**Product**
A water-hydraulic toy robot arm with tongs, sold as a kit that the child builds.

**Who it is for and why**
- Children from 8 years, at home and in school clubs. They should see how water carries a hand's force to a machine.
- No battery, motor or mains supply.

**What it must do**
- Six axes: the arm turns, moves at shoulder, elbow and wrist, rolls its tongs and grips.
- Lift 50 g in any position it can reach.
- Pick up from the table, and set down on it, at 240 mm from the turning axis.
- Grip things from 20 to 75 mm across. One practice object comes with the kit.
- Turn through at least 240°, and roll the tongs through at least 160°.
- Stay where it is left, with 50 g in the tongs and no hand on the controls.

**Use and loads**
- A child pushes a control with up to 30 N. That must be enough to lift the load, and must break nothing when a control is held at its end of travel.
- It stands loose on a table and doesn't tip at full reach in any direction.
- Indoors, 5 to 35 °C, filled with tap water.

**Limits**
- Base and controls, without the arm, within 300 mm wide and 350 mm deep at any setting.
- Finished toy under 1 kg.
- Toy safety to EN 71.

**Making and cost**
- 50,000 kits a year.
- Works cost €9 packed, for a shop price near €35.
- We are a plastics toy moulder with our own toolroom. Our largest press closes with 300 t.
- We have no assembly line. A few small joining jobs are possible before packing; the child does the rest with one screwdriver.

The designer's answer:

**What 50 g at arm's length asks**

I estimate boom, forearm, head and tongs at 50, 50, 75 and 30 g. The worst pose has the boom as far forward as it goes, 15° past upright, and the rest level. With 50 g held, the torque is then 0.47 N m at the shoulder, about 0.4 N m at the elbow and 0.15 N m at the wrist. The hand has 30 N for this, friction included.

**Carrying the hand's force through water**

1. **Five closed circuits and one gear train.** Shoulder, elbow, wrist, roll and tongs each get a master and a slave cylinder, without valves or reservoir. The base is geared. A swinging cylinder reaches its dead points within half a turn, and a rack on a 9 mm pinion would need 42 mm of stroke and a sixth circuit to fill.

2. **Masters of 13 mm bore, slaves of 10 mm.** The wrist's slave moves 57 mm. With equal bores the master would too, which is more than a lever with a 26 mm crank can give (52 mm). The area ratio of 1.69 brings it down to 34 mm.

3. **Four levers and one centre control for two jobs.** Turning the crank wheel slews the base; sliding it 29 mm works the shoulder. A separate fifth lever would add a lane of 41 mm to a base 260 mm wide, which makes 301 mm and breaks the limit. The sliding control has no lever, so its master has the 10 mm bore.

4. **Parallel bores.** The O-rings have a 2 mm cord in a 1.7 mm gap, a squeeze of 0.3 mm. A draft of 0.6° over the 39 mm master bore would open it by 0.4 mm a side and lose the seal. So the cores are parallel and polished.

**What the hand feels**

- Shoulder: 0.47 N m on the ram's 42 mm arm is 11 N. With 11 N of brake and 4 N of seals, the hand pushes 26 N, plus the friction of the control's guides.
- Elbow: 0.4 N m on 40 mm is 10 N at the slave, and about 18 N at the grip with its brake.
- Wrist: 0.15 N m on its shortest arm of 18 mm is 8 N, and about 13 N at the grip.
- Roll: the return stroke works by suction. At 0.76 bar it pulls 4 N net of seal drag, so 0.036 N m at 9 mm. An object of 50 g held 20 mm off the axis asks 0.01 N m.
- Tongs: they close by the same 4 N of suction. The gap changes by up to 4 mm per millimetre of rod, so each pad presses with at least 1 N. Holding 50 g then needs a friction of 0.25, hence soft TPE pads.
- Base: 30 N at 15 mm, geared 2.5 to 1, gives 1.1 N m before friction.

**Making the arm stay put**

5. **Brakes at the controls.** A brake in the shoulder joint would have to hold 0.47 N m, which takes a spring of about 50 N. At the sliding control, behind the ram's lever arm, 7 N on two rubber pads gives 11 N of drag. Each lever hub holds a spring between two rubber washers: 20 N for roll, tongs and wrist, 42 N for the elbow. Beside each lever the lane is open by 3.6 mm, right above the washers, so each cheek has a roof over its brake. At the centre control the spine's top edges reach 3 mm in over the pads and the walls they rub on.

6. **Stops at the controls.** Each master rod is as long as makes its piston bottom when the slave ends its stroke: 69 mm for roll and tongs, 65 mm for the elbow, 54 mm for the wrist. Pulled, a lever lies on a sill in the base. The centre control meets the spine both ways. At its ends, spare force goes into plastic and not into the tubes.

**Reaching the table**

7. **Links of 125 and 144 mm, and 166 mm from wrist to object.** Measured from the turning axis and the table, with the boom fully forward, the elbow is at 8 mm out and 195 mm up, the wrist at 118 and 103, and a 66 mm ball rests on the table at 269.

8. **A bridge turns the wrist's cylinder round.** The two pins that it works between stand 28 to 85 mm apart. A plain cylinder with 57 mm of stroke is longer than 28 mm when closed. So a bridge pinned to the head reaches back over the forearm and holds the barrel there, and the rod points forward to the forearm's ear. The cylinder's axis passes through the bridge's pin, so the thrust doesn't bend the rod.

9. **Rack and crosshead for the tongs.** A rack rod turns the nose's 18-tooth pinion: 28.4 mm gives 181°. The tool rod moves a crosshead, and two links spread the fingers from about 14 to 86 mm. The pads rock, so that they lie flat on the object.

**Standing loose under a 30 N push**

10. **One base moulding.** It covers some 550 cm². At 0.4 t/cm² it needs 220 t, within the 300 t press, and saves joints under every control.

11. **A hand rest at the rear.** The toy weighs 7 N, so a 30 N push slides it. A tube on each side of the centre control gives the other hand a hold, right above the rear feet.

12. **The turntable is trapped from below.** Its crown gear carries the 36 mm journal and a 70 mm disc that holds it down. No extra retaining ring is needed.

**How each family is made**

- Shells, levers, turntable, fingers: ABS, injection moulded, walls mostly 1.6 to 1.8 mm. Half shells open across their seam.
- Rods, pins and crown gears: acetal, moulded. Pinions and nose are PA6, so unlike plastics run together.
- Barrels: tinted clear PP, so the water shows. The seven that swing have snap-on collars; bridge, head and nose close the other three. Hand rests and tube collars are also PP.
- Pads are TPE; the ball is two PS halves.
- Gear shaft: drawn 3 mm square steel, sawn, drilled and zinc plated.
- Brake washers and pads: die-cut NBR. Springs: coiled stainless wire.
- Bought: 48 tapping screws of one size (2.6 × 8), eleven O-rings, six feet, one spring pin, and soft tube 4 × 2.5 mm.

There are 62 moulded shapes, so tooling weighs on the cost. One screw size, fifteen equal short pins and shared barrels keep it down.

**Tubes**

Five tubes leave the masters and loop beside the boom, with slack for the slew. Guide and clip have 3 mm slits for the 4 mm tube, so a filled circuit is pressed in sideways.

**Order of building**

1. Before packing: press pinion and spring pin to the shaft, and weld the ball.
2. Oil the seals, push the pistons into their barrels, and close the swinging ones with their collars. Wash the oil off the hands before touching the brakes.
3. Build the centre control and the levers. Each brake's screw draws its cheeks shut against the spring.
4. Fit the turntable to its gear through the drum, then the controls, gear cover, feet and hand rests.
5. Fill each circuit with its tube's end under water: control drawn back to its rear stop, slave at its bottom. The roll's piston enters its barrel only as the head is shut, so that tube goes on afterwards.
6. Close head, forearm and boom round their cylinders, and lay the tubes in as the shells shut.
7. Push the three 8 mm pivot pins through and screw on their caps. Pin the shoulder cylinder last.

For service, a snap pin lets go when its tip is pinched, and a tube pulls off its nipple for refilling.

**Check against the brief**

- Six axes, no battery: met.
- 50 g lifted with 30 N: not met by estimate. The shoulder asks 26 N at worst, from estimated masses. That leaves 4 N for friction in the sliding control's guides, and a push high on the handle could use it up: at a friction of 0.3, a push at half its height adds about 6 N, which makes 32 N. Before release, a spring from turntable to boom must carry enough of the arm to bring even a push at the handle's top under 30 N, and the empty arm must still come down by suction. Its force, its anchors and its way past cheeks and tubes have to be worked out; the model doesn't have this spring.
- Table pick-up at 240 mm: met, up to 269 mm.
- Grip 20 to 75 mm: met, about 14 to 86 mm. The 66 mm ball is the practice object.
- Turn 240°, roll 160°: met, 270° and 181°.
- Stays where left: to be tested. The shoulder has 15 N of friction against 11 N, but the brakes count on a rubber friction of 0.8. Oil or water on a washer would lose it, so hands are washed between oiling the seals and building the brakes. The roofs and the spine's edges keep falling drips off, but not water that runs down a lever or creeps over the sliding control. So before release the hold must be tested after a refill.
- 30 N at the stops: to be tested. The wrist lever's arm shrinks to 16 mm at the end of its push, so the water can reach 0.7 MPa just before the stop. That is about 4 MPa in the barrel's wall; the tube joints need the test.
- No tipping: met by estimate. About the nearest line of feet, 0.28 N m tips and 0.5 N m holds.
- Base 300 × 350 mm: met, 260 × 317 mm with the centre control right out.
- Under 1 kg: met, about 0.7 kg by estimate.
- EN 71: to be tested.
- 5 to 35 °C, tap water: not shown. The seals' drag and leakage and the brakes' hold must be measured at both temperatures.
- One screwdriver: met after the small joining jobs.
- 300 t press: met for the base, 220 t.
- €9 at 50,000 kits a year: not costed. The single base, shared small pieces and absence of valves serve it, but material, press time, tooling, bought parts, joining and packing have yet to be added up.

Known trade-offs: tongs and roll return by suction, as the empty arm may with its spring, so an air bubble makes them soft, and one hand alone can't work the toy without sliding it. How much air the grip bears has to be found by trial. Against sliding, the other hand holds a hand rest.

design.py (build123d, millimetres) builds the pieces and their assembly, and ends with product, the parts list, where each made piece names the folder of its shop programs. Part 1 of 3:

FILE: design.py
"""Water-hydraulic toy robot arm with tongs: six axes, four levers and a sliding crank wheel."""

from math import acos, asin, atan2, cos, degrees, dist, pi, radians, sin, tan

from build123d import *


# Mouldings. Half shells lie in the side plane: X to the rear, Y up, Z away from the seam.
DRAFT, SLIGHT = 1, 0.6  # degrees: walls; holes, ribs and bosses
WALL = 1.6
BASE_WALL = 1.8

# Tapping screws 2.6 x 8
SCREW_D, SCREW_L, SCREW_HEAD, SCREW_HEAD_H = 2.6, 8, 4.9, 2.2
PILOT_D, CLEAR_D, BOSS_D, WELL_D, WELL_BOSS_D = 2, 2.9, 5.2, 5.5, 8
SPIGOT, SEAT = 1.2, 3

# Ranges from the drawn pose, in degrees; the tongs' rod in mm
SHOULDER_RANGE, ELBOW_RANGE, WRIST_RANGE, ROLL_RANGE, TONGS_RANGE, PAD_RANGE = (-13, 33), (-25, 22.5), (-28, 74), (-95, 86), (-18, 12), (-30, 15)

# Snap pins, and the three main pivots, which run right through their joints
PIN_D, PIN_HOLE, EYE_D, SHORT_GRIP, LONG_GRIP = 4, 4.2, 7.4, 12, 20
CATCH_HOLE, CATCH_L, CATCH_CONE = 3.35, 2.4, 0.7  # the last wall, behind which a barb catches
PIN_BARB, PIN_FLATS, PIN_SLOT, PIN_SLOT_L = 0.35, 2.2, 1.5, 6
PIVOT_D, PIVOT_HEAD, PIVOT_HEAD_T, SHOULDER_HEAD, SHOULDER_HEAD_T = 8, 13, 2.5, 12, 4
PIVOT_SEAT, PIVOT_HOLE, PIVOT_BOSS, PIVOT_INNER, PIVOT_END_PLAY = 8.1, 8.2, 11.6, 6, 0.15
PIVOT_SPIGOT, PIVOT_CAP_FLOOR, PIVOT_KEY_W, PIVOT_KEY_R, PIVOT_KEY_L = 3, 2, 1.6, 4.9, 1.4
PLAY = 0.1

# Tabs that locate the cheeks in their floors
TAB_L, TAB_T, TAB_PLAY = 6, 3, 0.06

# Cylinders
MASTER_BORE, MASTER_DEPTH, MASTER_PEG = 13, 39, 6
MASTER_ROD, ELBOW_MASTER_ROD, WRIST_MASTER_ROD = 69, 65, 54  # each bottoms in its barrel as its slave ends its stroke
MASTER_RODS = (MASTER_ROD, MASTER_ROD, ELBOW_MASTER_ROD, WRIST_MASTER_ROD)  # roll, tongs, elbow, wrist
SLAVE_BORE, SLAVE_DEPTH, SLAVE_ROD = 10, 43, 51
ROLL_DEPTH, TOOL_DEPTH, PITCH_DEPTH = 33, 35, 62
RACK_ROD, TOOL_ROD, PITCH_ROD, CENTRE_ROD = 52, 62, 80, 61
BARREL_WALL, BARREL_TAIL, BARREL_END, TAIL_HALF = 1.2, 6, 1.4, 6.2
FLANGE_D, FLANGE_T, NECK_D, NECK_L = 15, 1.6, 6, 3.4
NIPPLE_D, NIPPLE_BORE, NIPPLE_L, PORT_X = 3, 1.4, 6, 6.8
COLLAR_L, COLLAR_WALL, COLLAR_FINGERS, BEAD, BEAD_L = 6.6, 1.6, 6, 0.42, 4.6
BLADE_T, PISTON_L, PISTON_PLAY = 3.6, 4.6, 0.1
# Metric O-rings in soft NBR of Shore A 40, wetted with silicone oil and squeezed by 15%: 8 N on a slave's bore, so 2 N of drag
GROOVE_W, GLAND, SEAL_CORD = 2.5, 1.7, 2
TUBE_D, FERRULE_D, FERRULE_L = 4, 6.8, 5  # soft PVC tube 4 x 2.5
TUBE_SLIT = 3  # through which a tube is pressed sideways into guide and clip
RATED_BAR, PEAK_BAR = 3.5, 5
AREA_RATIO = (MASTER_BORE / SLAVE_BORE) ** 2

# Base
RIM, FLOOR, DECK, DRUM_TOP = 1, 6, 29, 43.5
TOE, HEEL = -77, 208
FOOT_PLAN = [(-42, TOE, 4), (42, TOE, 4), (58, 30, 4), (-58, 30, 4)]
WING_PLAN = [(50, 21, 20), (111, 29, 4), (130, 78, 14), (126, 128, 90), (112, 185, 4)]
RAMP = ((TOE, 4), (6, DECK))
DRUM_D, SKIRT_D, SKIRT_TOP, SKIRT_END = 96, 99, 30, -23
RAIL = [(37.2, 3.5, 2.2), (45, 62, 2.2)]  # across and up the ramp
WING_RIBS, WING_RIB_D = (65, 106), 3.6
DECK_PANEL = [(45, 38, 2), (82, 40, 2), (78, 54, 2), (40, 54, 2)]
WELL_HALF, WELL_FRONT, WELL_REAR = 106.5, 61, 181
SHELF_HALF, SHELF_FRONT, SHELF_STEP, SHELF_TOP, SHELF_LOW = 121, 174, 184.3, 25, 16
SILL_RIB_X, SILL_RIB_T, SILL_RIB_Y = 4.2, 1.6, (175, WELL_REAR + 1.6)
JOURNAL_D, JOURNAL_LOW = 36, 28.1
STOP_R, STOP_D, LUG_W, SLEW = 38, 5, 3, 135
FEET = [(-26, -66), (26, -66), (-92, 70), (92, 70), (-88, 197), (88, 197)]  # the last two under the hand rest
COVER_SCREWS = [(0, -41, 28), (-36, 47, 16), (36, 47, 16)]  # x, y, height of the joint
COVER_PLAN = [(-30, -57, 6), (30, -57, 6), (47, 20, 10), (47, 58, 4), (-47, 58, 4), (-47, 20, 10)]

# Cross tubes
REST_Y, REST_Z, REST_D, REST_WALL, REST_FROM, REST_TO = 196.5, 28, 20, 1.5, 18.2, 124
CAP_D, CAP_FROM, CAP_TO, CAP_SCREW_Z = 23.6, 110, 128, 10

# Turntable and slewing gears
TABLE_D, TABLE_LOW, TABLE_TOP = 101, 44, 59
HUB_TOP, HUB_SCREW_R = 49, 10
PINION_TEETH, WHEEL_TEETH, TABLE_TEETH, ROLL_TEETH = 12, 24, 60, 18  # module 1
SHAFT_Z, SHAFT_AF, SHAFT_FROM, SHAFT_TO, SHAFT_FIT = 18.5, 3, 19.6, 213.6, 0.08
CROSS_PIN_Y, CROSS_PIN_D, CROSS_PIN_L = 22.5, 1.5, 8  # spring pin ISO 8752
PINION_W, PINION_HUB_D, PINION_HUB_L = 7, 6.4, 4
CROWN_ROOT, CROWN_TOP, CROWN_OUT = SHAFT_Z + PINION_TEETH / 2 + 1.25, 27.8, 1.15

# Centre control
SPINE_HALF, SPINE_WALL, SPINE_TOP, SPINE_HEEL, NOSE_HALF = 18, 1.8, 39.5, 214, 10
SPINE_SIDE = [(63, FLOOR, 2), (SPINE_HEEL, FLOOR, 2), (SPINE_HEEL, SPINE_TOP, 2), (155, SPINE_TOP, 40), (63, 31, 2)]
SPINE_SCREWS, SPINE_FLOOR_SCREWS, SPINE_FLOOR_X = [(46, 11), (148, 11)], (85, 139), 12.4
SPINE_SHELF, SPINE_STOP = 23.8, 135  # the roof of the runner's channel, and the rib that is the carriage's rear stop
WHEEL_Y, WHEEL_D, WHEEL_LOW, WHEEL_TOP = 198, 41, 41, 47
SPINDLE_D, SPINDLE_FLAT, SPINDLE_TOP = 8, 3, 43
WHEEL_PLATE, HANDLE_R, HANDLE_H, HANDLE_PEGS = 2.6, 15, 16, (-4.1, 4.1)
WHEEL_RIBS, WHEEL_RIB_T = 6, 1.4
DRAG_CORD, DRAG_BORE, DRAG_DEPTH = 1.5, 10.3, 2  # a dry O-ring of Shore A 50 round the spindle, 0.03 N m
CARRIAGE_HALF, CARRIAGE_FRONT, CARRIAGE_REAR, CARRIAGE_LOW, CARRIAGE_TOP = 15.9, -34, 16, 7.95, 37.4
CARRIAGE_SCREWS, CARRIAGE_BRAKE = [(8.5, 12.6), (-19.5, 32.6)], (-25, 18.5)
RUNNER_FRONT, RUNNER_ARCH = -102, 15.6
PAD_D, PAD_T, CARRIAGE_SPRING_SEAT = 10, 4, 5
CENTRE_TAIL, CENTRE_EYE = (96, 33.5), -28

# Levers
LANES = (88, 47, -47, -88)  # roll, tongs, elbow, wrist
LEVER_AT, MASTER_AT = (160, 15), (78, 14.5)
LEVER_L, LEVER_HALF, LEVER_HUB_R, CRANK, CRANK_LEAD, AXLE_D = 56, 6, 8, 26, 30, 6
GRIP_L, GRIP_D, GRIP_SEAT = 32, 12, 4.5
TENON_W, TENON_T, TENON_H, TENON_CATCH, TENON_BARB = 7, 4, 7.2, 4.8, 0.5
CHEEK_IN, CHEEK_OUT, CHEEK_SCREW_X, CHEEK_SCREW_Y = 9.6, 17.5, 13, (104, 173)
CHEEK_TAB_Y, AXLE_SPIGOT, PEG_SPIGOT = (160, 88), 3.8, 5
CHEEK_SIDE = [(68, FLOOR, 2), (180, FLOOR, 2), (180, 39, 12), (146, 43, 26), (124, 22, 20), (68, 22, 4)]
BRAKE_ROOF = [(172.2, 14, 0), (172.2, 20, 0), (160, 31, 0), (147.8, 20, 0), (147.8, 14, 0),
              (149, 14, 0), (149, 19.5, 0), (160, 29.4, 0), (171, 19.5, 0), (171, 14, 0)]  # sheds drips to the front and rear of the washers
BRAKE_D, BRAKE_HOLE, BRAKE_T, SHOE_T, SHOE_GAP, SHOE_KEY, SHOE_KEY_L, HUB_FLOOR = 16, 6.5, 1, 1.8, 0.4, 3, 4.5, 2
BRAKE_FACE_RIGHT, BRAKE_FACE_LEFT = LEVER_HALF + BRAKE_T, LEVER_HALF + SHOE_GAP + SHOE_T + BRAKE_T
BRAKE_SEAT = BRAKE_FACE_LEFT + AXLE_SPIGOT + BASE_WALL

# Brake springs: wire, active coils, free length, fitted length. With the seals' drag each brake holds 1.4 times its worst load with 50 g in the tongs
SPRING_D, HUB_ROOM = 10, 2 * LEVER_HALF - HUB_FLOOR + SHOE_GAP
LEVER_SPRING = 1.2, 3.5, 13, HUB_ROOM  # 20 N: 0.19 N m, 3.4 N at the grip; the wrist asks 0.19 N m
ELBOW_SPRING = 1.4, 3.25, 13, HUB_ROOM  # 42 N: 0.40 N m, 7 N at the grip; the elbow asks 0.39 N m
CARRIAGE_SPRING = 0.9, 2.5, 9.6, SPINE_HALF - SPINE_WALL - PAD_T - CARRIAGE_SPRING_SEAT  # 7 N: 11 N of drag; the shoulder asks 10.5 N

# Arm: joint centres as (y, z)
SHOULDER, ELBOW, WRIST = (25, 75), (63, 194), (-78, 222)
RAM_X, RAM_AT, RAM_EYE = -20, (-33, 74), (6, 45)  # the eye from the shoulder
STAND_IN, STAND_OUT, STAND_FACE, STAND_R = 12, 19.5, 21, 20
STAND_SCREW_X, STAND_SCREW_Y, STAND_TAB_Y = 15.4, (11, 36), (4, 29)

# Boom, from the shoulder
BOOM_HALF, MAST_HALF, POD_HALF, FORK_HALF, KNUCKLE_R = 11.5, 17, 19.5, 26, 14.5
LUG = (-13, 61)
BOOM_SIDE = [(-2.4, 0, 14.3), (4, 4, 14.5), (27, 54, 13), (12, 57, 8), (5, 38, 14), (-3, 12, 17)]
MAST_SIDE = [(16, 44, 8), (39, 44, 10), (51, 114, 8), (28, 114, 8)]
MAST_PANEL = [(29, 74, 1.5), (36, 73, 1.5), (40, 98, 1.5), (33, 99, 1.5)]
POD_SIDE = [(*LUG, 12), (17, 59, 10.5)]
BOOM_SCREWS = [(4, 24, BOOM_HALF), (34.5, 86, MAST_HALF)]
GUIDE_AT, GUIDE_L, GUIDE_OUT = 13, 22, 27

# Forearm, from the elbow
ARM_HALF, TIP_HALF, NECK_HALF, TIP_R = 16.5, 12, 7, 13
ARM_SIDE = [(-120, 7, 8), (-97, -10, 14), (-60, -7, 10), (-50, 0, 8), (-33, 0, 7), (-33, 24, 7), (-60, 30, 30), (-90, 37, 30), (-120, 43, 7)]
ARM_PANEL = [(-104, 15, 2), (-66, 7, 2), (-66, 22, 2), (-104, 30, 2)]
ARM_EYE, EAR_HALF, ARM_DIMPLE = (-46, 18), 6, (-111, 26)
PITCH_EYE = (-94, 55.5)
ARM_SCREWS = [(-103, 8, ARM_HALF), (-78, 16, ARM_HALF), (-24, 6, NECK_HALF)]
HOOK_AT = (-76, 33.7)

# Head, from the wrist, tilted nose down
HEAD_TILT, HEAD_HALF, HEAD_FRONT, HEAD_REAR, HEAD_LOW, HEAD_TOP = 5, 18, -66, -14, -6.5, 33
CHEEK_HALF, TOWER_HALF, BRIDGE_PIN = 19, 11.6, (5, 38)
TOOL_AXIS, RACK_AT, ROLL_MOUTH, ROLL_FACE, HEAD_STEP = 9, (-56, 21.5), 11, 18.4, (-47, 27.5)
HEAD_SCREWS, LID_PEGS = [(-40, 22.5), (-24.2, -1.8), (-42, -1.8)], [(-31, 27), (-22, 27)]
ROLL_LUG, ROLL_LUG_T, ROLL_LUG_WAY = 10.8, 2.6, 233
LID_FRONT, LID_REAR, LID_HALF, LID_H = -55, -13, 15.5, 14
NOSE_D, NOSE_FACE, NOSE_SEAM, NOSE_BACK, NOSE_JOURNAL, NOSE_SCREW_R = 35, -86, -80, -66.3, 20.4, 12.5
NOSE_STEP_D, NOSE_STEP, LID_NOTCH = 32.4, 1.6, 7
TOOL_MOUTH = NOSE_BACK - 1.8 - FLANGE_T
ROLL = 28

# Bridge, from its pin, along the pitch cylinder, whose axis passes through that pin
BRIDGE_MOUTH, BRIDGE_GUIDE, ARCH_HALF, SLEEVE_HALF, TONGUE_HALF = 103, 91, 8.3, 10.1, 4.4
ARCH_SIDE = [(15, -0.5, 3), (33, 6, 8), (64, 4.5, 12), (100, 4, 3), (100, 10.5, 3), (75.5, 15, 10), (39, 20.5, 4), (28, 17.5, 3), (26.5, 12, 2), (14.5, 10, 3)]
SLEEVE_SIDE = [(81, 1, 5), (90.5, -6, 6), (105, -11.5, 14), (143, -9.5, 5), (143, 9.5, 5), (107.5, 13.5, 14), (83.5, 13.5, 5)]
SLEEVE_PANEL = [(99, 0, 1.5), (108, -5, 1.5), (124, -5, 1.5), (124, 6.5, 1.5), (101, 8, 1.5)]
BRIDGE_SCREWS = [(36.5, 13, ARCH_HALF), (93, 8.2, SLEEVE_HALF)]

# Tongs, from the wrist along the tool axis and across it
EAR, KNUCKLE, HINGE, PAD_PIN, ROD_EYE = (-84, 22.5), (-114, 50), (-118, 8.5), (-163, 39.6), -115
JAW_HALF, TAB_HALF, FORK_IN = 6, 3.5, 3.7
BALL_AT, BALL_AF, BALL_EDGES, BALL_CORNERS, BALL_WALL, BALL_DISC, BALL_PEG = -166, 66, 72, 84, 1.2, 31, 23.3
BALL_SEAM_W, BALL_SEAM_DEPTH = 1.4, 0.35


# ---- Geometry of outlines. An outline is a belt round circles (x, y, r), anticlockwise; r < 0 is a hollow corner.
def heading(a, b):
    return degrees(atan2(b[1] - a[1], b[0] - a[0]))


def polar(origin, radius, angle):
    return origin[0] + radius * cos(radians(angle)), origin[1] + radius * sin(radians(angle))


def shifted(origin, offset, angle=0):
    return polar(polar(origin, offset[0], angle), offset[1], angle + 90)


def between(a, b):
    return b[0] - a[0], b[1] - a[1]


def bends(belt):
    """The direction in which the belt reaches each circle, and the angle through which it turns there."""
    ways = [atan2(b[1] - a[1], b[0] - a[0]) - asin((b[2] - a[2]) / dist(a[:2], b[:2])) for a, b in zip(belt[-1:] + belt, belt)]
    turns = [(out - way + pi) % (2 * pi) - pi for way, out in zip(ways, ways[1:] + ways[:1])]
    return [(way, turn + 2 * pi * (circle[2] > 0 and turn < -1e-9)) for way, turn, circle in zip(ways, turns, belt)]


def with_radius(circle, bend, radius):
    (x, y, r), (way, turn) = circle, bend
    move = 0 if radius == r else (r - radius) / cos(turn / 2)
    return x + move * sin(way + turn / 2), y - move * cos(way + turn / 2), radius


def rounded(corners):
    """The belt of a polygon whose corners (x, y, r) are rounded."""
    sharp = [(x, y, 0) for x, y, _ in corners]
    return [with_radius(point, bend, corner[2] * (1 if bend[1] > 0 else -1)) for point, bend, corner in zip(sharp, bends(sharp), corners)]


def oblong(x0, x1, y0, y1, r=0):
    return rounded([(x0, y0, r), (x1, y0, r), (x1, y1, r), (x0, y1, r)])


def offset(belt, inset, least=0):
    """The belt moved inward. Sharp corners stay sharp, and no outside corner gets a radius under least."""
    out = []
    for (x, y, r), bend in zip(belt, bends(belt)):
        radius = max(r - inset, least, 0.1) if r > 0 else min(r - inset, -0.1) if r < 0 else least * (bend[1] > 0)
        out.append(with_radius((x, y, r - inset), bend, radius))
    return out


def wire(belt, z):
    def on(circle, way):
        return Vector(circle[0] + circle[2] * sin(way), circle[1] - circle[2] * cos(way), z)

    edges = []
    for last, circle, (way, turn) in zip(belt[-1:] + belt, belt, bends(belt)):
        edges.append(Edge.make_line(on(last, way), on(circle, way)))
        if circle[2]:
            edges.append(Edge.make_three_point_arc(on(circle, way), on(circle, way + turn / 2), on(circle, way + turn)))
    return Wire(edges)


# ---- Features
def prism(belt, z0, z1, inset=0, edge=0, draft=DRAFT):
    """The outline at z0, extruded to z1 with draft (a negative draft widens), the far edge rounded."""
    lean = abs(z1 - z0) * tan(radians(draft))
    if inset or edge:
        belt = offset(belt, inset, edge + lean + 0.3 if edge else 0)
    solid = Solid.make_loft([wire(belt, z0), wire(offset(belt, lean), z1)], ruled=True)
    return solid.fillet(edge, solid.faces().sort_by(Axis.Z)[-1 if z1 > z0 else 0].edges()) if edge else solid


def turned(profile, axis=Axis.Z):
    """A profile of (radius, position along the axis), revolved."""
    across = Vector(0, 1, 0) if axis == Axis.X else Vector(1, 0, 0)
    return Solid.revolve(Face(Wire.make_polygon([axis.direction * h + across * r for r, h in profile])), 360, axis)


def post(at, d, z0, z1, draft=DRAFT, edge=0):
    """A round boss or hole, d across at z0."""
    solid = turned([(0, z0), (d / 2, z0), (d / 2 - abs(z1 - z0) * tan(radians(draft)), z1), (0, z1)])
    if edge:
        solid = solid.fillet(edge, solid.faces().sort_by(Axis.Z)[-1 if z1 > z0 else 0].edges())
    return solid.translate((at[0], at[1], 0))


def bore(start, end, d):
    way = Vector(end) - Vector(start)
    return Solid.make_cylinder(d / 2, way.length, Plane(start, z_dir=way))


def block(x0, x1, y0, y1, z0, z1):
    return Solid.make_box(x1 - x0, y1 - y0, z1 - z0, Plane((x0, y0, z0)))


def plate(belt, half, draft=DRAFT):
    """A plate on both sides of its parting plane; with a negative draft, a window through one."""
    return prism(belt, 0, half, draft=draft).fuse(prism(belt, 0, -half, draft=draft))


def across(belt, half):
    """A side outline (y, z) run straight through along x."""
    return Solid.extrude(Plane.YZ * Face(wire(belt, -half)), (2 * half, 0, 0))


def put(*solids):
    for solid in solids:
        add(solid)


def cut(*solids):
    for solid in solids:
        add(solid, mode=Mode.SUBTRACT)


def keep(solid):
    add(solid, mode=Mode.INTERSECT)


def swelling(belt, height, edge, wall=0):
    """One swelling of a half shell, or with a wall the room inside it."""
    z0, inset, radius = (-1, wall, max(edge - wall, 0.4)) if wall else (0, 0, edge)
    if len(belt) == 1:
        return post(belt[0], 2 * (belt[0][2] - inset), z0, height - wall, edge=radius)
    return prism(belt, z0, height - wall, inset, radius)


def half_shell(swellings, wall=WALL, trim=()):
    put(*(swelling(*s) for s in swellings), *trim)
    cut(*(swelling(*s, wall) for s in swellings))


def pin_hole(at, d, half):
    """Cored from both sides, narrowest on the parting plane."""
    return post(at, d, 0, half, -SLIGHT).fuse(post(at, d, 0, -half, -SLIGHT))


def pin_way(head, grip=SHORT_GRIP, way=1):
    """The hole for a snap pin whose head bears at this point and whose tip points along X or against it. A cone leads the barb into the last wall."""
    step, end = way * (grip - CATCH_L), way * (grip + 0.5)
    return turned([(0, -way * 100), (PIN_HOLE / 2, -way * 100), (PIN_HOLE / 2, step), (CATCH_HOLE / 2, step + way * CATCH_CONE), (CATCH_HOLE / 2, end), (0, end)],
                  Axis.X).translate(head)


def catch_hole(at, z0, z1):
    """A hole for a snap pin that comes in at z1 and catches at z0."""
    way = 1 if z1 > z0 else -1
    step, end = z0 + way * CATCH_L, z0 - way * 0.5
    mouth = PIN_HOLE / 2 + abs(z1 - step) * tan(radians(SLIGHT))
    return turned([(0, z1), (mouth, z1), (PIN_HOLE / 2, step), (CATCH_HOLE / 2, step - way * CATCH_CONE), (CATCH_HOLE / 2, end), (0, end)]).translate((*at, 0))


def pilot(at, z0, z1):
    return post(at, PILOT_D + 0.08, z0, z1, SLIGHT)


def screw_boss(at, height, tapped, tie=0):
    """Two half shells meet here: the tapped boss has a spigot, the other a recess for it and a well for the head. A tie joins it to the wall above or below."""
    if tapped:
        put(post(at, BOSS_D, -SPIGOT, height - 0.8, -SLIGHT))
        if tie:
            put(prism(oblong(at[0] - 2, at[0] + 2, *sorted((at[1], at[1] + tie * 3.8))), 0, height - 1.2, draft=-SLIGHT))
        cut(pilot(at, -SPIGOT, max(height - WALL, SCREW_L - SEAT + 0.6)))
    else:
        put(post(at, WELL_BOSS_D, 0, height - 0.8, -SLIGHT))
        cut(post(at, BOSS_D + 0.3, 0, SPIGOT, 0), post(at, CLEAR_D, 0, SEAT, 0), post(at, WELL_D, SEAT, height + 5, -SLIGHT))


def eye_boss(at, face, height, peg, d=PIN_D, spigot=1.8):
    """An eye swings between two of these: one carries the peg, the other a socket that fits its tapered tip."""
    put(post(at, max(EYE_D, d + 2.6), face, height - 0.8, -SLIGHT))
    if peg:
        put(post(at, d + 0.05, face, -face - spigot, SLIGHT, 0.6))
        cut(post(at, max(EYE_D - 3, d - 0.4), face + WALL, height + 5, -SLIGHT))
        if d > PIN_D:
            cut(post(at, d - 2 * WALL, face + WALL, -face / 2, SLIGHT))
    else:
        cut(post(at, d + 0.05 + PLAY - 4 * face * tan(radians(SLIGHT)), face, height - WALL, SLIGHT))


def pivot_seat(at, z0, face, keyed):
    """In the outer link, which holds the pin by its ends."""
    put(post(at, PIVOT_BOSS, z0, face - 0.8, -SLIGHT))
    cut(post(at, PIVOT_SEAT, face + 0.5, z0 - 1, -SLIGHT))
    if keyed:
        half = PIVOT_KEY_W / 2 + PLAY
        cut(prism(oblong(at[0], at[0] + PIVOT_KEY_R + PLAY, at[1] - half, at[1] + half), face - PIVOT_KEY_L - PLAY, face + 0.5, draft=-SLIGHT))


def pivot_bearing(at, face, fork):
    """In the inner link: the bore is narrowest at the outside, where a thrust ring faces the fork."""
    put(post(at, PIVOT_BOSS, PIVOT_INNER, face - 0.8, -SLIGHT), post(at, PIVOT_BOSS + 1, face - 0.5, fork - PIVOT_END_PLAY))
    cut(post(at, PIVOT_HOLE, fork, PIVOT_INNER - 1, -SLIGHT))


def floor_tab(x, floor, z):
    """Reaches down through the floor on which a half shell stands."""
    return prism(oblong(x - TAB_L / 2, x + TAB_L / 2, floor - BASE_WALL, floor + 1.2, 0.8), z, z + TAB_T, draft=SLIGHT)


def tab_slot(x, y, side, floor):
    """For a tab that stands from x toward that side; its draft leads the tab in."""
    x0, x1 = sorted((x, x + side * TAB_T))
    return prism(oblong(x0, x1, y - TAB_L / 2, y + TAB_L / 2), floor - BASE_WALL - 0.1, floor + 0.5, -TAB_PLAY, draft=-DRAFT)


def floor_boss(x, floor, z, outer):
    """Takes a screw that comes up through the floor on which a half shell stands."""
    put(prism(oblong(x - 2.8, x + 2.8, floor + 0.8, floor + 9, 1), z - 2.8, outer - 1.2, draft=-SLIGHT))
    cut(bore((x, floor - 1, z), (x, floor + 7.5, z), PILOT_D))


def spur_outline(teeth, backlash, z):
    """Involute teeth of module 1 and 20 degrees, one tooth on +X."""
    pitch, root, tip = teeth / 2, teeth / 2 - 1.25, teeth / 2 + 1
    base = pitch * cos(radians(20))

    def flank(r, side, tooth):
        roll = acos(min(base / r, 1))
        half = (pi / 2 - backlash) / teeth + tan(radians(20)) - radians(20) - tan(roll) + roll
        return Vector(*polar((0, 0), r, 360 * tooth / teeth + side * degrees(half)), z)

    edges = []
    for k in range(teeth):
        edges += [Edge.make_line(flank(root, -1, k), flank(base, -1, k)),
                  Edge.make_three_point_arc(*(flank(r, -1, k) for r in (base, (pitch + tip) / 2 - 0.2, tip))),
                  Edge.make_line(flank(tip, -1, k), flank(tip, 1, k)),
                  Edge.make_three_point_arc(*(flank(r, 1, k) for r in (tip, (pitch + tip) / 2 - 0.2, base))),
                  Edge.make_line(flank(base, 1, k), flank(root, 1, k)),
                  Edge.make_line(flank(root, 1, k), flank(root, -1, k + 1))]
    return Face(Wire(edges))


def crown_teeth(teeth):
    """Face gear teeth of module 1 that hang from z = 0, with a gap on the Y axis."""
    def section(r, tip, root):
        return Wire.make_polygon([(r, -tip, -2.1), (r, tip, -2.1), (r, root, 0), (r, -root, 0)])

    tooth = Solid.make_loft([section(0.97 * teeth / 2, 0.52, 0.92), section(CROWN_OUT * teeth / 2, 0.26, 1.55)], ruled=True)
    return [tooth.rotate(Axis.Z, 90 + (k + 0.5) * 360 / teeth) for k in range(teeth)]


# ---- Strokes. Each control stops where its slave has gone all the way in or out, so no hand force is left for the tube to take.
RAM_PIN, LUG_AT, ARM_PIN, PITCH_PIN = shifted(SHOULDER, RAM_EYE), shifted(SHOULDER, LUG), shifted(ELBOW, ARM_EYE), shifted(ELBOW, PITCH_EYE)
TOWER_PIN = shifted(WRIST, BRIDGE_PIN, HEAD_TILT)


def stroke(fixed_pin, joint, moving_pin, angles):
    """How far a cylinder goes in and out from the drawn pose."""
    return sorted(dist(fixed_pin, shifted(joint, between(joint, moving_pin), angle)) - dist(fixed_pin, moving_pin) for angle in angles)


def lean_at(reach):
    """A lever's lean to the rear when its pin stands this far from the master's peg."""
    span = dist(MASTER_AT, LEVER_AT)
    return degrees(acos((span ** 2 + CRANK ** 2 - reach ** 2) / (2 * span * CRANK))) + CRANK_LEAD - 90 - heading(MASTER_AT, LEVER_AT)


STROKES = [[radians(angle) * ROLL_TEETH / 2 for angle in ROLL_RANGE], TONGS_RANGE, stroke(LUG_AT, ELBOW, ARM_PIN, ELBOW_RANGE),
           sorted(-run for run in stroke(PITCH_PIN, WRIST, TOWER_PIN, WRIST_RANGE))]  # the wrist's rod comes out as the two pins close up
LEVER_LEAN = [lean_at(BARREL_TAIL + rod + out / AREA_RATIO) for rod, (_, out) in zip(MASTER_RODS, STROKES)]
LEVER_BACK = [lean_at(BARREL_TAIL + rod + (out - home) / AREA_RATIO) for rod, (home, out) in zip(MASTER_RODS, STROKES)]
CARRIAGE_PULL, CARRIAGE_PUSH = map(abs, stroke(RAM_AT, SHOULDER, RAM_PIN, SHOULDER_RANGE))
CRANK_PIN = polar((0, 0), CRANK, CRANK_LEAD)  # up the stem, forward
LEVER_SIDE = [(0, 0, LEVER_HUB_R), (30, -1, 3.5), (44, 0.9, 3.5), (*CRANK_PIN, 4.5)]


# ---- Base
STOP_ANGLE = SLEW + degrees(asin((STOP_D + LUG_W) / 2 / STOP_R))


def under_ramp(depth):
    slope = radians(heading(*RAMP))
    return Plane((0, RAMP[0][0], RAMP[0][1] - depth / cos(slope)), x_dir=(1, 0, 0), z_dir=(0, -sin(slope), cos(slope)))


def base_body(wall):
    """The base's outside, or with a wall the room under it."""
    low = RIM - bool(wall)
    wings = rounded(WING_PLAN + [(-x, y, r) for x, y, r in WING_PLAN[::-1]])
    ramp = under_ramp(wall)
    foot = prism(rounded(FOOT_PLAN), low, DECK - wall, wall, draft=4).split(ramp, Keep.BOTTOM)
    if not wall:
        foot = foot.chamfer(2.2, None, [edge for edge in foot.faces().filter_by(ramp)[0].edges() if abs(edge.center().X) > 40 and edge.length > 30])
    skirt_side = rounded([(TOE, -5, 0), (SKIRT_END + 14, -5, 0), (SKIRT_END, SKIRT_TOP + 0.5, 9), (TOE, SKIRT_TOP + 0.5, 0)])
    skirt = post((0, 0), SKIRT_D - 2 * wall, low + 4 * (not wall), SKIRT_TOP - wall, edge=1) & across(offset(skirt_side, wall), SKIRT_D)
    with BuildPart() as body:
        put(foot, prism(wings, low, DECK - wall, wall, 0.4 if wall else 2, 4))
        put(skirt, post((0, 0), DRUM_D - 2 * wall, 10, DRUM_TOP - wall, edge=1))
        put(prism(oblong(-SHELF_HALF, SHELF_HALF, SHELF_FRONT, HEEL - 1, 3), low, SHELF_TOP - wall, wall, 0.4 if wall else 1.5))
        cut(prism(oblong(-140, 140, SHELF_STEP, HEEL + 9), DECK + 1, SHELF_LOW - wall, -wall))
        cut(prism(oblong(-WELL_HALF, WELL_HALF, WELL_FRONT, WELL_REAR, 2), FLOOR - wall, DECK + 1, -wall, draft=-DRAFT))
        cut(prism(oblong(-SPINE_HALF - 0.3, SPINE_HALF + 0.3, WELL_REAR - 10, HEEL + 9), FLOOR - wall, DECK + 1, -wall, draft=-DRAFT))
    return body.part


def wing_panels():
    """A shallow panel in the front of each wing."""
    (x0, y0, _), (x1, y1, _) = WING_PLAN[:2]
    out = []
    for side in (1, -1):
        normal = Vector(side * (y1 - y0), x0 - x1, (x1 - x0) * tan(radians(4))).normalized()
        centre = Vector(side * 84, y0 + (84 - x0) * (y1 - y0) / (x1 - x0) + 13 * tan(radians(4)), RIM + 13)
        out.append(Plane(centre, x_dir=(x1 - x0, side * (y1 - y0), 0), z_dir=normal) * prism(oblong(-14, 14, -4, 4, 1), -0.6, 1, draft=-15))
    return out


def base_trim():
    """A rail along each edge of the ramp, and two upright ribs on the front of each wing."""
    (x0, y0, _), (x1, y1, _) = WING_PLAN[:2]
    out = []
    for side in (1, -1):
        out.append(under_ramp(0) * prism([(side * x, y, r) for x, y, r in RAIL], -0.5, 1, draft=25))
        for x in WING_RIBS:
            y = y0 + (x - x0) * (y1 - y0) / (x1 - x0) + 0.8
            ends = [Wire.make_circle(WING_RIB_D / 2, Plane((side * x, y + (z - RIM) * tan(radians(4.6)), z))) for z in (RIM, DECK - 3)]
            out.append(Solid.make_loft(ends, ruled=True))
    return out


def lever_sill(x, lean):
    """The lever's back lies on this when it is pulled right back. A rib under each of the lever's legs ties it to the floor"""
    back = 90 - lean + degrees(bends(LEVER_SIDE)[1][0])
    normal = Vector(0, *polar((0, 0), 1, back + 90))
    sill = prism(oblong(x - LEVER_HALF + 0.5, x + LEVER_HALF - 0.5, WELL_REAR + 0.8, SHELF_STEP - 0.4), SHELF_TOP - 4, DECK + 8, draft=SLIGHT)
    ribs = [prism(oblong(at - SILL_RIB_T / 2, at + SILL_RIB_T / 2, *SILL_RIB_Y), FLOOR - 1, DECK + 8, draft=SLIGHT) for at in (x - SILL_RIB_X, x + SILL_RIB_X)]
    return sill.fuse(*ribs).split(Plane(Vector(x, *LEVER_AT) - normal * LEVER_HUB_R, z_dir=normal), Keep.BOTTOM)


def floor_screws():
    cheeks = [(lane + side * CHEEK_SCREW_X, y) for lane in LANES for side, y in zip((1, -1), CHEEK_SCREW_Y)]
    return cheeks + [(side * SPINE_FLOOR_X, y) for side, y in zip((1, -1), SPINE_FLOOR_SCREWS)]


def make_base():
    with BuildPart() as base:
        put(base_body(0), *base_trim())
        cut(base_body(BASE_WALL))
        cut(*wing_panels())
        cut(*(prism(rounded([(side * x, y, r) for x, y, r in DECK_PANEL][::side]), DECK - 0.4, DECK + 1, draft=-15) for side in (1, -1)))
        badge = prism(oblong(-13, 13, -69, -55, 2), 0, DECK, draft=-DRAFT)
        cut(badge & across(rounded([(RAMP[0][0], RAMP[0][1] - 0.5, 0), (RAMP[1][0], RAMP[1][1] - 0.5, 0), (TOE, DECK, 0)]), 20))
        # Journal of the turntable, its two stops and the way for the spine's nose
        put(post((0, 0), JOURNAL_D + 4.6, DRUM_TOP - 1, JOURNAL_LOW, SLIGHT))
        cut(post((0, 0), JOURNAL_D + 0.4, JOURNAL_LOW, DRUM_TOP + 1, 0.8))
        put(*(post(polar((0, 0), STOP_R, side * STOP_ANGLE - 90), STOP_D, DRUM_TOP - 1, DRUM_TOP + 6, SLIGHT) for side in (1, -1)))
        cut(*(post(polar((0, 0), STOP_R, side * STOP_ANGLE - 90), 2.4, DRUM_TOP - 3, DRUM_TOP + 4.5) for side in (1, -1)))
        cut(prism(oblong(-NOSE_HALF - 0.8, NOSE_HALF + 0.8, WELL_FRONT - 4, WELL_FRONT + 1.5), 0, DECK - BASE_WALL - 0.8))
        cut(*(prism(oblong(x - LEVER_HALF - 1, x + LEVER_HALF + 1, WELL_REAR - 2, SHELF_STEP + 2), SHELF_TOP - 3, DECK + 1, draft=-DRAFT) for x in LANES))
        put(*(lever_sill(x, lean) for x, lean in zip(LANES, LEVER_BACK)))
        # Pads and hollow legs for the feet, bosses for the gear cover and the caps, holes and slots for the controls
        put(*(post(at, 11, 3, 9, -DRAFT).split(under_ramp(1), Keep.BOTTOM) for at in FEET[:2]), *(post(at, 11, 3, FLOOR - 1, -DRAFT) for at in FEET[2:4]))
        put(*(post(at, 11, 3, SHELF_LOW - 1, -DRAFT) for at in FEET[4:]))
        cut(*(post(at, 11 - 2 * BASE_WALL, 3 + BASE_WALL, SHELF_LOW + 1, -DRAFT) for at in FEET[4:]))
        for x, y, z in COVER_SCREWS:
            top = DRUM_TOP if y < 0 else DECK
            put(post((x, y), BOSS_D, z, top - 1, -SLIGHT))
            cut(pilot((x, y), z, top - BASE_WALL))
        for side in (1, -1):
            x0, x1 = sorted((side * (SHELF_HALF - 9), side * (SHELF_HALF - 1)))
            put(prism(oblong(x0, x1, REST_Y - 2.6, REST_Y + 2.6, 1), CAP_SCREW_Z - 2.8, SHELF_LOW - 1, draft=-DRAFT))
            cut(bore((side * (SHELF_HALF - 7.5), REST_Y, CAP_SCREW_Z), (side * (SHELF_HALF + 1), REST_Y, CAP_SCREW_Z), PILOT_D))
        cut(*(post(at, CLEAR_D, 0, FLOOR + 1, 0) for at in floor_screws()))
        cut(*(tab_slot(lane + side * CHEEK_IN, y, side, FLOOR) for lane in LANES for side, y in zip((1, -1), CHEEK_TAB_Y)))
    return base.part


def make_gear_cover():
    low = FLOOR - BASE_WALL
    with BuildPart() as cover:
        put(prism(rounded(COVER_PLAN), low - 0.2, low + WALL - 0.2))
        for x, y, z in COVER_SCREWS:
            put(post((x, y), 8.4, z, low + 1, -DRAFT))
            cut(post((x, y), WELL_D, z - BASE_WALL, 0, -DRAFT), post((x, y), CLEAR_D, 0, z + 1, 0))
    return cover.part


REST_L = REST_TO - REST_FROM
REST_SMALL = REST_D - 2 * REST_L * tan(radians(0.6))


def make_cross_tube():
    """A rest for the hand that steadies the base, shut in between the spine's socket and a cap."""
    with BuildPart() as tube:
        put(post((0, 0), REST_D, 0, REST_L, SLIGHT, 1))
        cut(post((0, 0), REST_D - 2 * REST_WALL, 0, REST_L - REST_WALL, SLIGHT, 0.5))
    return tube.part


def make_tube_cap():
    """Z points outward from the face of the leg that is screwed to the base."""
    top, inner, mouth = CAP_TO - SHELF_HALF, CAP_FROM - SHELF_HALF, REST_TO - SHELF_HALF
    screw = (0, CAP_SCREW_Z - REST_Z)
    with BuildPart() as cap:
        put(post((0, 0), CAP_D, 0, top, edge=1.5), post((0, 0), CAP_D, 0, inner))
        put(prism([(0, 0, 9), (*screw, 5.5)], 0, 4))
        # Two feet on the shelf keep it from turning about its screw
        put(*(prism(oblong(x - 0.9, x + 0.9, SHELF_LOW + PLAY - REST_Z, -8), 0, inner + 2, draft=0.5) for x in (-6.8, 6.8)))
        cut(post((0, 0), REST_D + 0.2, mouth + 0.2, inner - 1, -DRAFT))
        cut(post((0, 0), 14, mouth, top - 2.4), post((0, 0), 16, top + 1, top - 0.6))
        cut(post(screw, CLEAR_D, -1, 5, 0), post(screw, WELL_D, BASE_WALL, 5, -DRAFT))
    return cap.part


# ---- Turntable and slewing drive
HUB_SCREWS = [polar((0, 0), HUB_SCREW_R, 90 + 120 * k) for k in range(3)]
STAND_SCREWS = [(side * STAND_SCREW_X, y) for side in (1, -1) for y in STAND_SCREW_Y]


def make_turntable():
    r, under = TABLE_D / 2, TABLE_TOP - BASE_WALL
    y, z = RAM_AT
    with BuildPart() as table:
        put(turned([(0, TABLE_TOP), (r - 5, TABLE_TOP), (r - 4.5, TABLE_TOP - 0.6), (r - 1.2, TABLE_TOP - 1.4), (r - 0.3, TABLE_TOP - 2.6), (r, TABLE_LOW),
                    (r - 1.9, TABLE_LOW), (r - 2.2, under - 1.2), (r - 4.4, under - 0.6),
                    (r - 4.7, DRUM_TOP + PLAY), (r - 6, DRUM_TOP + PLAY), (r - 6.3, under), (0, under)]))
        # Two ears for the shoulder cylinder
        root = under - 0.5
        ear_side = across(rounded([(y - 7.5, root, 0), (y + 11, root, 0), (y + 6, z + 6, 4), (y - 6.5, z + 6, 4)]), 40)
        for x0 in (RAM_X - LONG_GRIP / 2, RAM_X + TAIL_HALF + 0.3):
            put(prism(oblong(x0 - 0.12, x0 + 3.62, y - 7, y + 11, 1), root, z + 9, draft=SLIGHT) & ear_side)
        cut(post((0, 0), 2 * (r - 6.3), under, under - 1, 0))
        cut(pin_way((RAM_X + LONG_GRIP / 2, y, z), LONG_GRIP, -1))
        # Stop lug, bosses for the gear, holes and slots for the cheeks
        put(prism(oblong(-LUG_W / 2, LUG_W / 2, -r + 5.5, -STOP_R + 4, 0.5), DRUM_TOP + 1.5, under + 0.5, draft=-SLIGHT))
        for at in HUB_SCREWS:
            put(post(at, BOSS_D, HUB_TOP, under + 0.5, -DRAFT))
            cut(pilot(at, HUB_TOP, under))
        put(post((0, 0), 8, HUB_TOP - 2, under + 0.5, -SLIGHT))
        cut(post((0, 0), 5.4, HUB_TOP - 2, under))
        cut(*(post(at, CLEAR_D, under - 1, TABLE_TOP + 1, 0) for at in STAND_SCREWS))
        cut(*(tab_slot(side * STAND_IN, y, side, TABLE_TOP) for side in (1, -1) for y in STAND_TAB_Y))
    return table.part


def make_turntable_gear():
    """Its hub is the turntable's journal, and its disc holds the turntable down."""
    with BuildPart() as gear:
        put(post((0, 0), CROWN_OUT * TABLE_TEETH + 1, CROWN_ROOT, CROWN_TOP), post((0, 0), JOURNAL_D + 0.1, CROWN_TOP - 1, HUB_TOP, 0.8))
        add([tooth.translate((0, 0, CROWN_ROOT)) for tooth in crown_teeth(TABLE_TEETH)])
        cut(post((0, 0), JOURNAL_D - 2 * BASE_WALL, CROWN_ROOT, HUB_TOP - BASE_WALL))
        cut(post((0, 0), 8.2, HUB_TOP - 3, HUB_TOP + 1, 0), *(post(at, CLEAR_D, HUB_TOP - 3, HUB_TOP + 1, 0) for at in HUB_SCREWS))
    return gear.part


def pinion(square):
    half = PINION_W / 2
    with BuildPart() as gear:
        extrude(spur_outline(PINION_TEETH, 0.15, -half), PINION_W, dir=(0, 0, 1))
        put(post((0, 0), PINION_TEETH - 2.22, -half, half))
        put(*(post((0, 0), PINION_HUB_D, way * half, way * (half + PINION_HUB_L), SLIGHT) for way in (1, -1)))
        cut(plate(oblong(-square / 2, square / 2, -square / 2, square / 2), half + PINION_HUB_L + 1, -0.6))
    return gear.part


def make_shaft_pinion():
    return pinion(SHAFT_AF - SHAFT_FIT)


def make_sliding_pinion():
    return pinion(SHAFT_AF + 0.2)


def make_shaft():
    with BuildPart() as shaft:
        with BuildSketch():
            Rectangle(SHAFT_AF, SHAFT_AF)
        extrude(amount=SHAFT_TO - SHAFT_FROM)
        cut(bore((-SHAFT_AF, 0, CROSS_PIN_Y - SHAFT_FROM), (SHAFT_AF, 0, CROSS_PIN_Y - SHAFT_FROM), CROSS_PIN_D))
    return shaft.part


FRONT_PINION, REAR_PINION = TABLE_TEETH / 2 + 1, -WHEEL_TEETH / 2 - 0.5


def pinion_bearings(x, low, top, height):
    """Two ribs that hold a pinion by its hubs."""
    for x0 in (x - PINION_W / 2 - 0.25 - 1.8, x + PINION_W / 2 + 0.25):
        put(prism(oblong(x0, x0 + 1.8, low, top), 0, height, draft=-SLIGHT))
    reach = PINION_W / 2 + PINION_HUB_L + 0.5
    cut(bore((x - reach, SHAFT_Z, 0), (x + reach, SHAFT_Z, 0), PINION_HUB_D + 0.3))


def spine(tapped):
    """The channel in which the carriage slides; its nose carries the front pinion under the turntable."""
    wall, nose_top = SPINE_WALL, CROWN_ROOT - 2.7
    x, gap = FRONT_PINION, PINION_W / 2 + 0.25
    with BuildPart() as half:
        socket = post((REST_Y, REST_Z), REST_SMALL + 3.4, SPINE_HALF - 4, SPINE_HALF + 4)
        half_shell([(rounded(SPINE_SIDE), SPINE_HALF, 1.2), (oblong(SHAFT_FROM - 2.5, 70, FLOOR + 0.2, nose_top, 2), NOSE_HALF, 1.2)], wall, [socket])
        cut(post((REST_Y, REST_Z), REST_SMALL + 0.4, SPINE_HALF, SPINE_HALF + 5, -DRAFT))
        cut(prism(oblong(67, SPINE_HEEL + 5, 27, 50), -1, SPINE_HALF - 5))
        cut(prism(oblong(SPINE_HEEL - 9, SPINE_HEEL + 5, FLOOR + wall, SPINE_TOP - wall), -1, SPINE_HALF - wall))
        # The shelf guides the runner, and its end is the carriage's front stop; the rib on the floor is the rear stop
        put(prism(oblong(64, WHEEL_Y + CARRIAGE_FRONT - CARRIAGE_PUSH, SPINE_SHELF, SPINE_SHELF + 1.2), 0, SPINE_HALF - 1, draft=-SLIGHT))
        put(prism(oblong(SPINE_STOP, SPINE_STOP + wall, FLOOR + 1, RUNNER_ARCH - 1), 0, SPINE_HALF - 1, draft=-SLIGHT))
        eye_boss(CENTRE_TAIL, TAIL_HALF + 0.3, SPINE_HALF, peg=not tapped)
        # Pinion bearings, room for the cross pin, and screws
        cut(prism(oblong(x - gap, x + gap, SHAFT_Z, 30), -1, NOSE_HALF - wall))
        cut(prism(oblong(CROSS_PIN_Y - 1.8, CROSS_PIN_Y + 1.8, SHAFT_Z, 30), -1, CROSS_PIN_L / 2 + 0.5))
        pinion_bearings(x, FLOOR + 1, nose_top - 1, NOSE_HALF - 1)
        for at, height in zip(SPINE_SCREWS, (NOSE_HALF, SPINE_HALF)):
            screw_boss(at, height, tapped, tie=-1)
        floor_boss(SPINE_FLOOR_SCREWS[not tapped], FLOOR, SPINE_FLOOR_X, SPINE_HALF)
        if not tapped:
            mirror(about=Plane.XY, mode=Mode.REPLACE)
    return half.part


def make_spine_right():
    return spine(True)


def make_spine_left():
    return spine(False)


def carriage(tapped):
    """Carries the crank wheel and its pinion, and pushes the centre master's rod. Its runner keeps 96 mm of it guided when it is right out."""
    eye, wall_face = (CENTRE_EYE, CENTRE_TAIL[1]), SPINE_HALF - SPINE_WALL
    heel, top = SPINE_STOP - CARRIAGE_PULL - WHEEL_Y, SPINE_SHELF - 0.15
    outline = [(RUNNER_FRONT, CARRIAGE_LOW, 2), (heel, CARRIAGE_LOW, 2), (heel, RUNNER_ARCH, 1), (CARRIAGE_FRONT, RUNNER_ARCH, 3), (CARRIAGE_FRONT, CARRIAGE_LOW, 2),
               (CARRIAGE_REAR, CARRIAGE_LOW, 2), (CARRIAGE_REAR, CARRIAGE_TOP, 2), (CARRIAGE_FRONT, CARRIAGE_TOP, 2), (CARRIAGE_FRONT, top, 0.1),
               (RUNNER_FRONT, top, 2)]
    with BuildPart() as half:
        half_shell([(rounded(outline), CARRIAGE_HALF, 1)])
        # The runner's open underside, bearings, the drag ring's seat, brake seat and screws
        cut(prism(oblong(heel + 2, CARRIAGE_FRONT - 3.5, RUNNER_ARCH - 1, SHAFT_Z), -1, CARRIAGE_HALF - 5))
        put(prism(oblong(-15, CARRIAGE_REAR - 1, CROWN_TOP + 0.3, CROWN_TOP + 1.7), 0, CARRIAGE_HALF - 1, draft=-SLIGHT))
        put(prism(oblong(-6.8, 6.8, CARRIAGE_TOP - DRAG_DEPTH - 1.4, CARRIAGE_TOP - 1), 0, CARRIAGE_HALF - 1, draft=-SLIGHT))
        cut(bore((0, CROWN_TOP, 0), (0, CARRIAGE_TOP + 1, 0), SPINDLE_D + 0.4), bore((0, CARRIAGE_TOP - DRAG_DEPTH, 0), (0, CARRIAGE_TOP + 1, 0), DRAG_BORE))
        pinion_bearings(REAR_PINION, CARRIAGE_LOW + 1, CROWN_ROOT - 2.4, CARRIAGE_HALF - 1)
        # The right pad floats on the spring, and stays in its pocket when that is free; the left one is pressed into its pocket
        (x, y), r = CARRIAGE_BRAKE, PAD_D / 2 + 1.8
        seat, pocket_d = (CARRIAGE_SPRING_SEAT, PAD_D + 0.3) if tapped else (wall_face - PAD_T, PAD_D - 0.2)
        put(post(CARRIAGE_BRAKE, 2 * r, seat - 1.5, CARRIAGE_HALF - 1, -DRAFT))
        put(prism(oblong(CARRIAGE_FRONT + 1, x + r + 1, y - 4.5, y + 4.5), seat - 1.5, CARRIAGE_HALF - 1, draft=-SLIGHT))
        cut(post(CARRIAGE_BRAKE, pocket_d, seat, CARRIAGE_HALF + 1, -SLIGHT), post(CARRIAGE_BRAKE, pocket_d - 0.4, CARRIAGE_HALF - 0.8, CARRIAGE_HALF + 0.2, -40))
        for at, tie in zip(CARRIAGE_SCREWS, (-1, 1)):
            screw_boss(at, CARRIAGE_HALF, tapped, tie)
        cut(bore((RUNNER_FRONT - 1, SHAFT_Z, 0), (CARRIAGE_REAR + 1, SHAFT_Z, 0), SHAFT_AF + 1.8))
        cut(prism(oblong(CARRIAGE_FRONT - 2, CENTRE_EYE + 4.2, eye[1] - 4.2, 45), -1, BLADE_T / 2 + 0.3))
        eye_boss(eye, BLADE_T / 2 + 0.3, CARRIAGE_HALF, peg=not tapped)
        if not tapped:
            mirror(about=Plane.XY, mode=Mode.REPLACE)
    return half.part


def make_carriage_right():
    return carriage(True)


def make_carriage_left():
    return carriage(False)


def make_wheel_gear():
    with BuildPart() as gear:
        put(post((0, 0), CROWN_OUT * WHEEL_TEETH + 0.4, CROWN_ROOT, CROWN_TOP), post((0, 0), SPINDLE_D + 0.1, CROWN_TOP - 1, SPINDLE_TOP, SLIGHT))
        add([tooth.translate((0, 0, CROWN_ROOT)) for tooth in crown_teeth(WHEEL_TEETH)])
        cut(prism(oblong(SPINDLE_FLAT, 6, -5, 5), SPINDLE_TOP + 1, CARRIAGE_TOP + 1.5, draft=SLIGHT))
        cut(post((0, 0), 4.6, CROWN_ROOT, SPINDLE_TOP - 8), pilot((0, 0), SPINDLE_TOP, SPINDLE_TOP - 9))
    return gear.part


def make_crank_wheel():
    r, top, hub_low = WHEEL_D / 2, WHEEL_TOP, CARRIAGE_TOP + 0.3
    with BuildPart() as wheel:
        put(post((0, 0), WHEEL_D, WHEEL_LOW, top, 2, 2.5))
        cut(post((0, 0), WHEEL_D - 2 * BASE_WALL, WHEEL_LOW, top - WHEEL_PLATE, 2, 0.8))
        cut(turned([(6, top), (6.6, top - 0.5), (r - 10.6, top - 0.5), (r - 10, top)]))
        put(post((0, 0), 11.6, hub_low, top - 1, -DRAFT))
        # Ribs carry the push on the handle from the rim to the hub
        rib = prism(oblong(5, r - 1.2, -WHEEL_RIB_T / 2, WHEEL_RIB_T / 2), WHEEL_LOW + 0.3, top - 2, draft=-DRAFT)
        put(*(rib.rotate(Axis.Z, 360 * k / WHEEL_RIBS) for k in range(WHEEL_RIBS)))
        cut(post((0, 0), SPINDLE_D + 0.3, hub_low, SPINDLE_TOP) - prism(oblong(SPINDLE_FLAT + 0.15, 6, -5, 5), SPINDLE_TOP, CARRIAGE_TOP + 2, draft=SLIGHT))
        cut(post((0, 0), CLEAR_D, hub_low, top, 0), post((0, 0), WELL_D, SPINDLE_TOP + 1.8, top + 1, -DRAFT))
        # Pegs and screw hole for the handle
        put(*(post((x, HANDLE_R), 2.8, top - 1, top + 2.5, SLIGHT) for x in HANDLE_PEGS))
        cut(post((0, HANDLE_R), CLEAR_D, WHEEL_LOW, top + 1, 0))
    return wheel.part


def make_crank_handle():
    with BuildPart() as handle:
        put(prism([(-3, 0, 4.2), (3, 0, 4.2)], 0, HANDLE_H, edge=2))
        cut(bore((0, -6, HANDLE_H + 4), (0, 6, HANDLE_H + 4), 10.4))
        cut(pilot((0, 0), 0, HANDLE_H - 4), *(post((x, 0), 3, 0, HANDLE_H - 3, SLIGHT) for x in HANDLE_PEGS))
    return handle.part

# ---- Levers
def lever_cheek(tapped):
    """Two of these, screwed together through the axle, are the faces of a lever's brake and carry its master cylinder."""
    face, side = BRAKE_FACE_RIGHT if tapped else BRAKE_FACE_LEFT, rounded(CHEEK_SIDE)
    axle_end = -BRAKE_FACE_LEFT - AXLE_SPIGOT
    with BuildPart() as cheek:
        put(prism(side, CHEEK_IN, CHEEK_OUT, edge=2))
        put(prism(rounded([(134, 14, 2), (174, 14, 2), (174, 34, 7), (149, 37, 16), (134, 23, 2)]), CHEEK_OUT - 1, CHEEK_OUT + 0.7, draft=20))
        cut(prism(side, CHEEK_IN - 1, CHEEK_OUT - WALL, WALL, 0.5))
        # Brake face, axle, peg, tab and screws. Axle and peg find their sockets before the spring is touched, and the screw draws the cheeks shut
        put(post(LEVER_AT, BRAKE_D + 0.6, face, CHEEK_OUT - 1, -DRAFT), floor_tab(CHEEK_TAB_Y[not tapped], FLOOR, CHEEK_IN))
        # The roof over the brake ends just beside the lever
        put(prism(BRAKE_ROOF, LEVER_HALF + SHOE_GAP, CHEEK_OUT - 1, draft=-SLIGHT))
        if tapped:
            cut(post(LEVER_AT, BRAKE_D - 3, face + SEAT, CHEEK_OUT + 2, -DRAFT))
            put(post(LEVER_AT, AXLE_D + 0.25, face + 1, axle_end, SLIGHT, 0.6))
            cut(pilot(LEVER_AT, axle_end, axle_end + SCREW_L), post(LEVER_AT, 3, face + SEAT, -3, SLIGHT))
        else:
            cut(post(LEVER_AT, BRAKE_D - 3, face + 2, CHEEK_OUT + 2, -DRAFT))
            put(post(LEVER_AT, AXLE_D + 3, face + 1, BRAKE_SEAT))
            cut(post(LEVER_AT, AXLE_D, face, face + AXLE_SPIGOT, SLIGHT), post(LEVER_AT, CLEAR_D, face, CHEEK_OUT, 0))
        eye_boss(MASTER_AT, TAIL_HALF + 0.3, CHEEK_OUT, tapped, MASTER_PEG, PEG_SPIGOT)
        floor_boss(CHEEK_SCREW_Y[not tapped], FLOOR, CHEEK_SCREW_X, CHEEK_OUT)
        if not tapped:
            mirror(about=Plane.XY, mode=Mode.REPLACE)
    return cheek.part


def make_lever_cheek_right():
    return lever_cheek(True)


def make_lever_cheek_left():
    return lever_cheek(False)


def spring_pocket():
    """In the lever's hub, open to the left, with the bore for the axle in its floor"""
    floor, r = LEVER_HALF - HUB_FLOOR, SPRING_D / 2 + 0.2
    return turned([(0, -100), (r + 0.12, -100), (r + 0.12, -LEVER_HALF), (r, floor), (BRAKE_HOLE / 2, floor), (BRAKE_HOLE / 2, LEVER_HALF + 0.5),
                   (0, LEVER_HALF + 0.5)], Axis.X)


def make_lever():
    """X across, Y up the stem, Z forward."""
    top, half = LEVER_L - GRIP_SEAT, TENON_W / 2
    prong = [(half, top - 1), (half, top + TENON_CATCH), (half + TENON_BARB, top + TENON_CATCH), (half + TENON_BARB, top + TENON_CATCH + 0.4),
             (half - 0.2, top + TENON_H)]
    with BuildPart() as lever:
        put(across(LEVER_SIDE, 8), across(oblong(20, top, -4.4, 4.4), 8))
        front = [(-LEVER_HALF, -10, 0), (LEVER_HALF, -10, 0), (LEVER_HALF, 30, 0), (4.8, top + 2, 0), (-4.8, top + 2, 0), (-LEVER_HALF, 30, 0)]
        keep(plate(rounded(front), 20, SLIGHT))
        cut(plate(oblong(-2.3, 2.3, -12, 30, 1), 20, -SLIGHT) - bore((-8, 0, 0), (8, 0, 0), SPRING_D + 4))
        cut(prism(oblong(-2.8, 2.8, 39.6, top - 2, 1), -6, 2.4), prism(oblong(-3.2, 3.2, 31.6, 38, 1), -6, 6))
        cut(spring_pocket(), pin_way((LEVER_HALF, *CRANK_PIN), way=-1))
        # A split tenon with barbs for the grip, and a slot for the keys of the brake shoe
        put(plate([(x, y, 0) for x, y in prong] + [(-x, y, 0) for x, y in prong[::-1]], TENON_T / 2))
        cut(plate(oblong(-1, 1, top - 8, top + TENON_H + 2, 0.8), 6, -SLIGHT))
        cut(plate(oblong(-LEVER_HALF - 1, SHOE_KEY_L - LEVER_HALF, -SHOE_KEY / 2, SHOE_KEY / 2), LEVER_HUB_R + 3, -SLIGHT))
    return lever.part


def grip_window():
    """Open to the rear; the tenon's barbs catch on its sill, and can be pinched through it"""
    half = TENON_W / 2 + TENON_BARB + 0.3
    return block(-half, half, -TENON_T / 2 - PLAY, 100, TENON_CATCH - GRIP_SEAT - PLAY, TENON_H - GRIP_SEAT + 0.3)


def make_grip():
    x, y = TENON_W / 2 + 0.15, TENON_T / 2 + 0.1
    with BuildPart() as grip:
        with BuildSketch():
            Ellipse(GRIP_L / 2 + 1, GRIP_D / 2)
            Rectangle(GRIP_L, GRIP_D, align=(Align.CENTER, Align.MIN), mode=Mode.INTERSECT)
        revolve(axis=Axis.X)
        cut(block(-20, 20, -8, 8, -8, -GRIP_SEAT))
        # Socket and coring
        cut(prism(oblong(-x, x, -y, y), -GRIP_SEAT, TENON_CATCH - GRIP_SEAT, draft=SLIGHT), grip_window())
        cut(*(prism([(start, 0, r), (start + 4.4, 0, s)], -7, 1.8) for start, r, s in ((8, 2.3, 1.8), (-12.4, 1.8, 2.3))))
    return grip.part


# ---- Brakes
def make_brake_washer():
    """NBR of Shore A 80: thin and hard, so that the lever doesn't spring back."""
    with BuildPart() as washer:
        with BuildSketch():
            Circle(BRAKE_D / 2)
            Circle(BRAKE_HOLE / 2, mode=Mode.SUBTRACT)
        extrude(amount=BRAKE_T)
    return washer.part


def make_brake_shoe():
    """Keyed to the lever's hub, even when the spring is free. The spring between the two presses each against a washer."""
    key = SHOE_KEY / 2 - 0.05
    with BuildPart() as shoe:
        put(post((0, 0), BRAKE_D, 0, SHOE_T))
        put(*(prism(oblong(*sorted((way * (SPRING_D / 2 + 0.3), way * (BRAKE_D / 2 - 0.3))), -key, key), SHOE_T, SHOE_T + SHOE_KEY_L, edge=0.5)
              for way in (1, -1)))
        cut(post((0, 0), BRAKE_HOLE, -1, SHOE_T + 1, 0))
    return shoe.part


def make_brake_pad():
    with BuildPart() as pad:
        with BuildSketch():
            Circle(PAD_D / 2)
        extrude(amount=PAD_T)
    return pad.part


def coil_spring(wire_d, length):
    with BuildPart() as spring:
        with BuildSketch():
            Circle(SPRING_D / 2)
            Circle(SPRING_D / 2 - wire_d, mode=Mode.SUBTRACT)
        extrude(amount=length)
    return spring.part


def make_lever_spring():
    return coil_spring(LEVER_SPRING[0], LEVER_SPRING[-1])


def make_elbow_spring():
    return coil_spring(ELBOW_SPRING[0], ELBOW_SPRING[-1])


def make_carriage_spring():
    return coil_spring(CARRIAGE_SPRING[0], CARRIAGE_SPRING[-1])
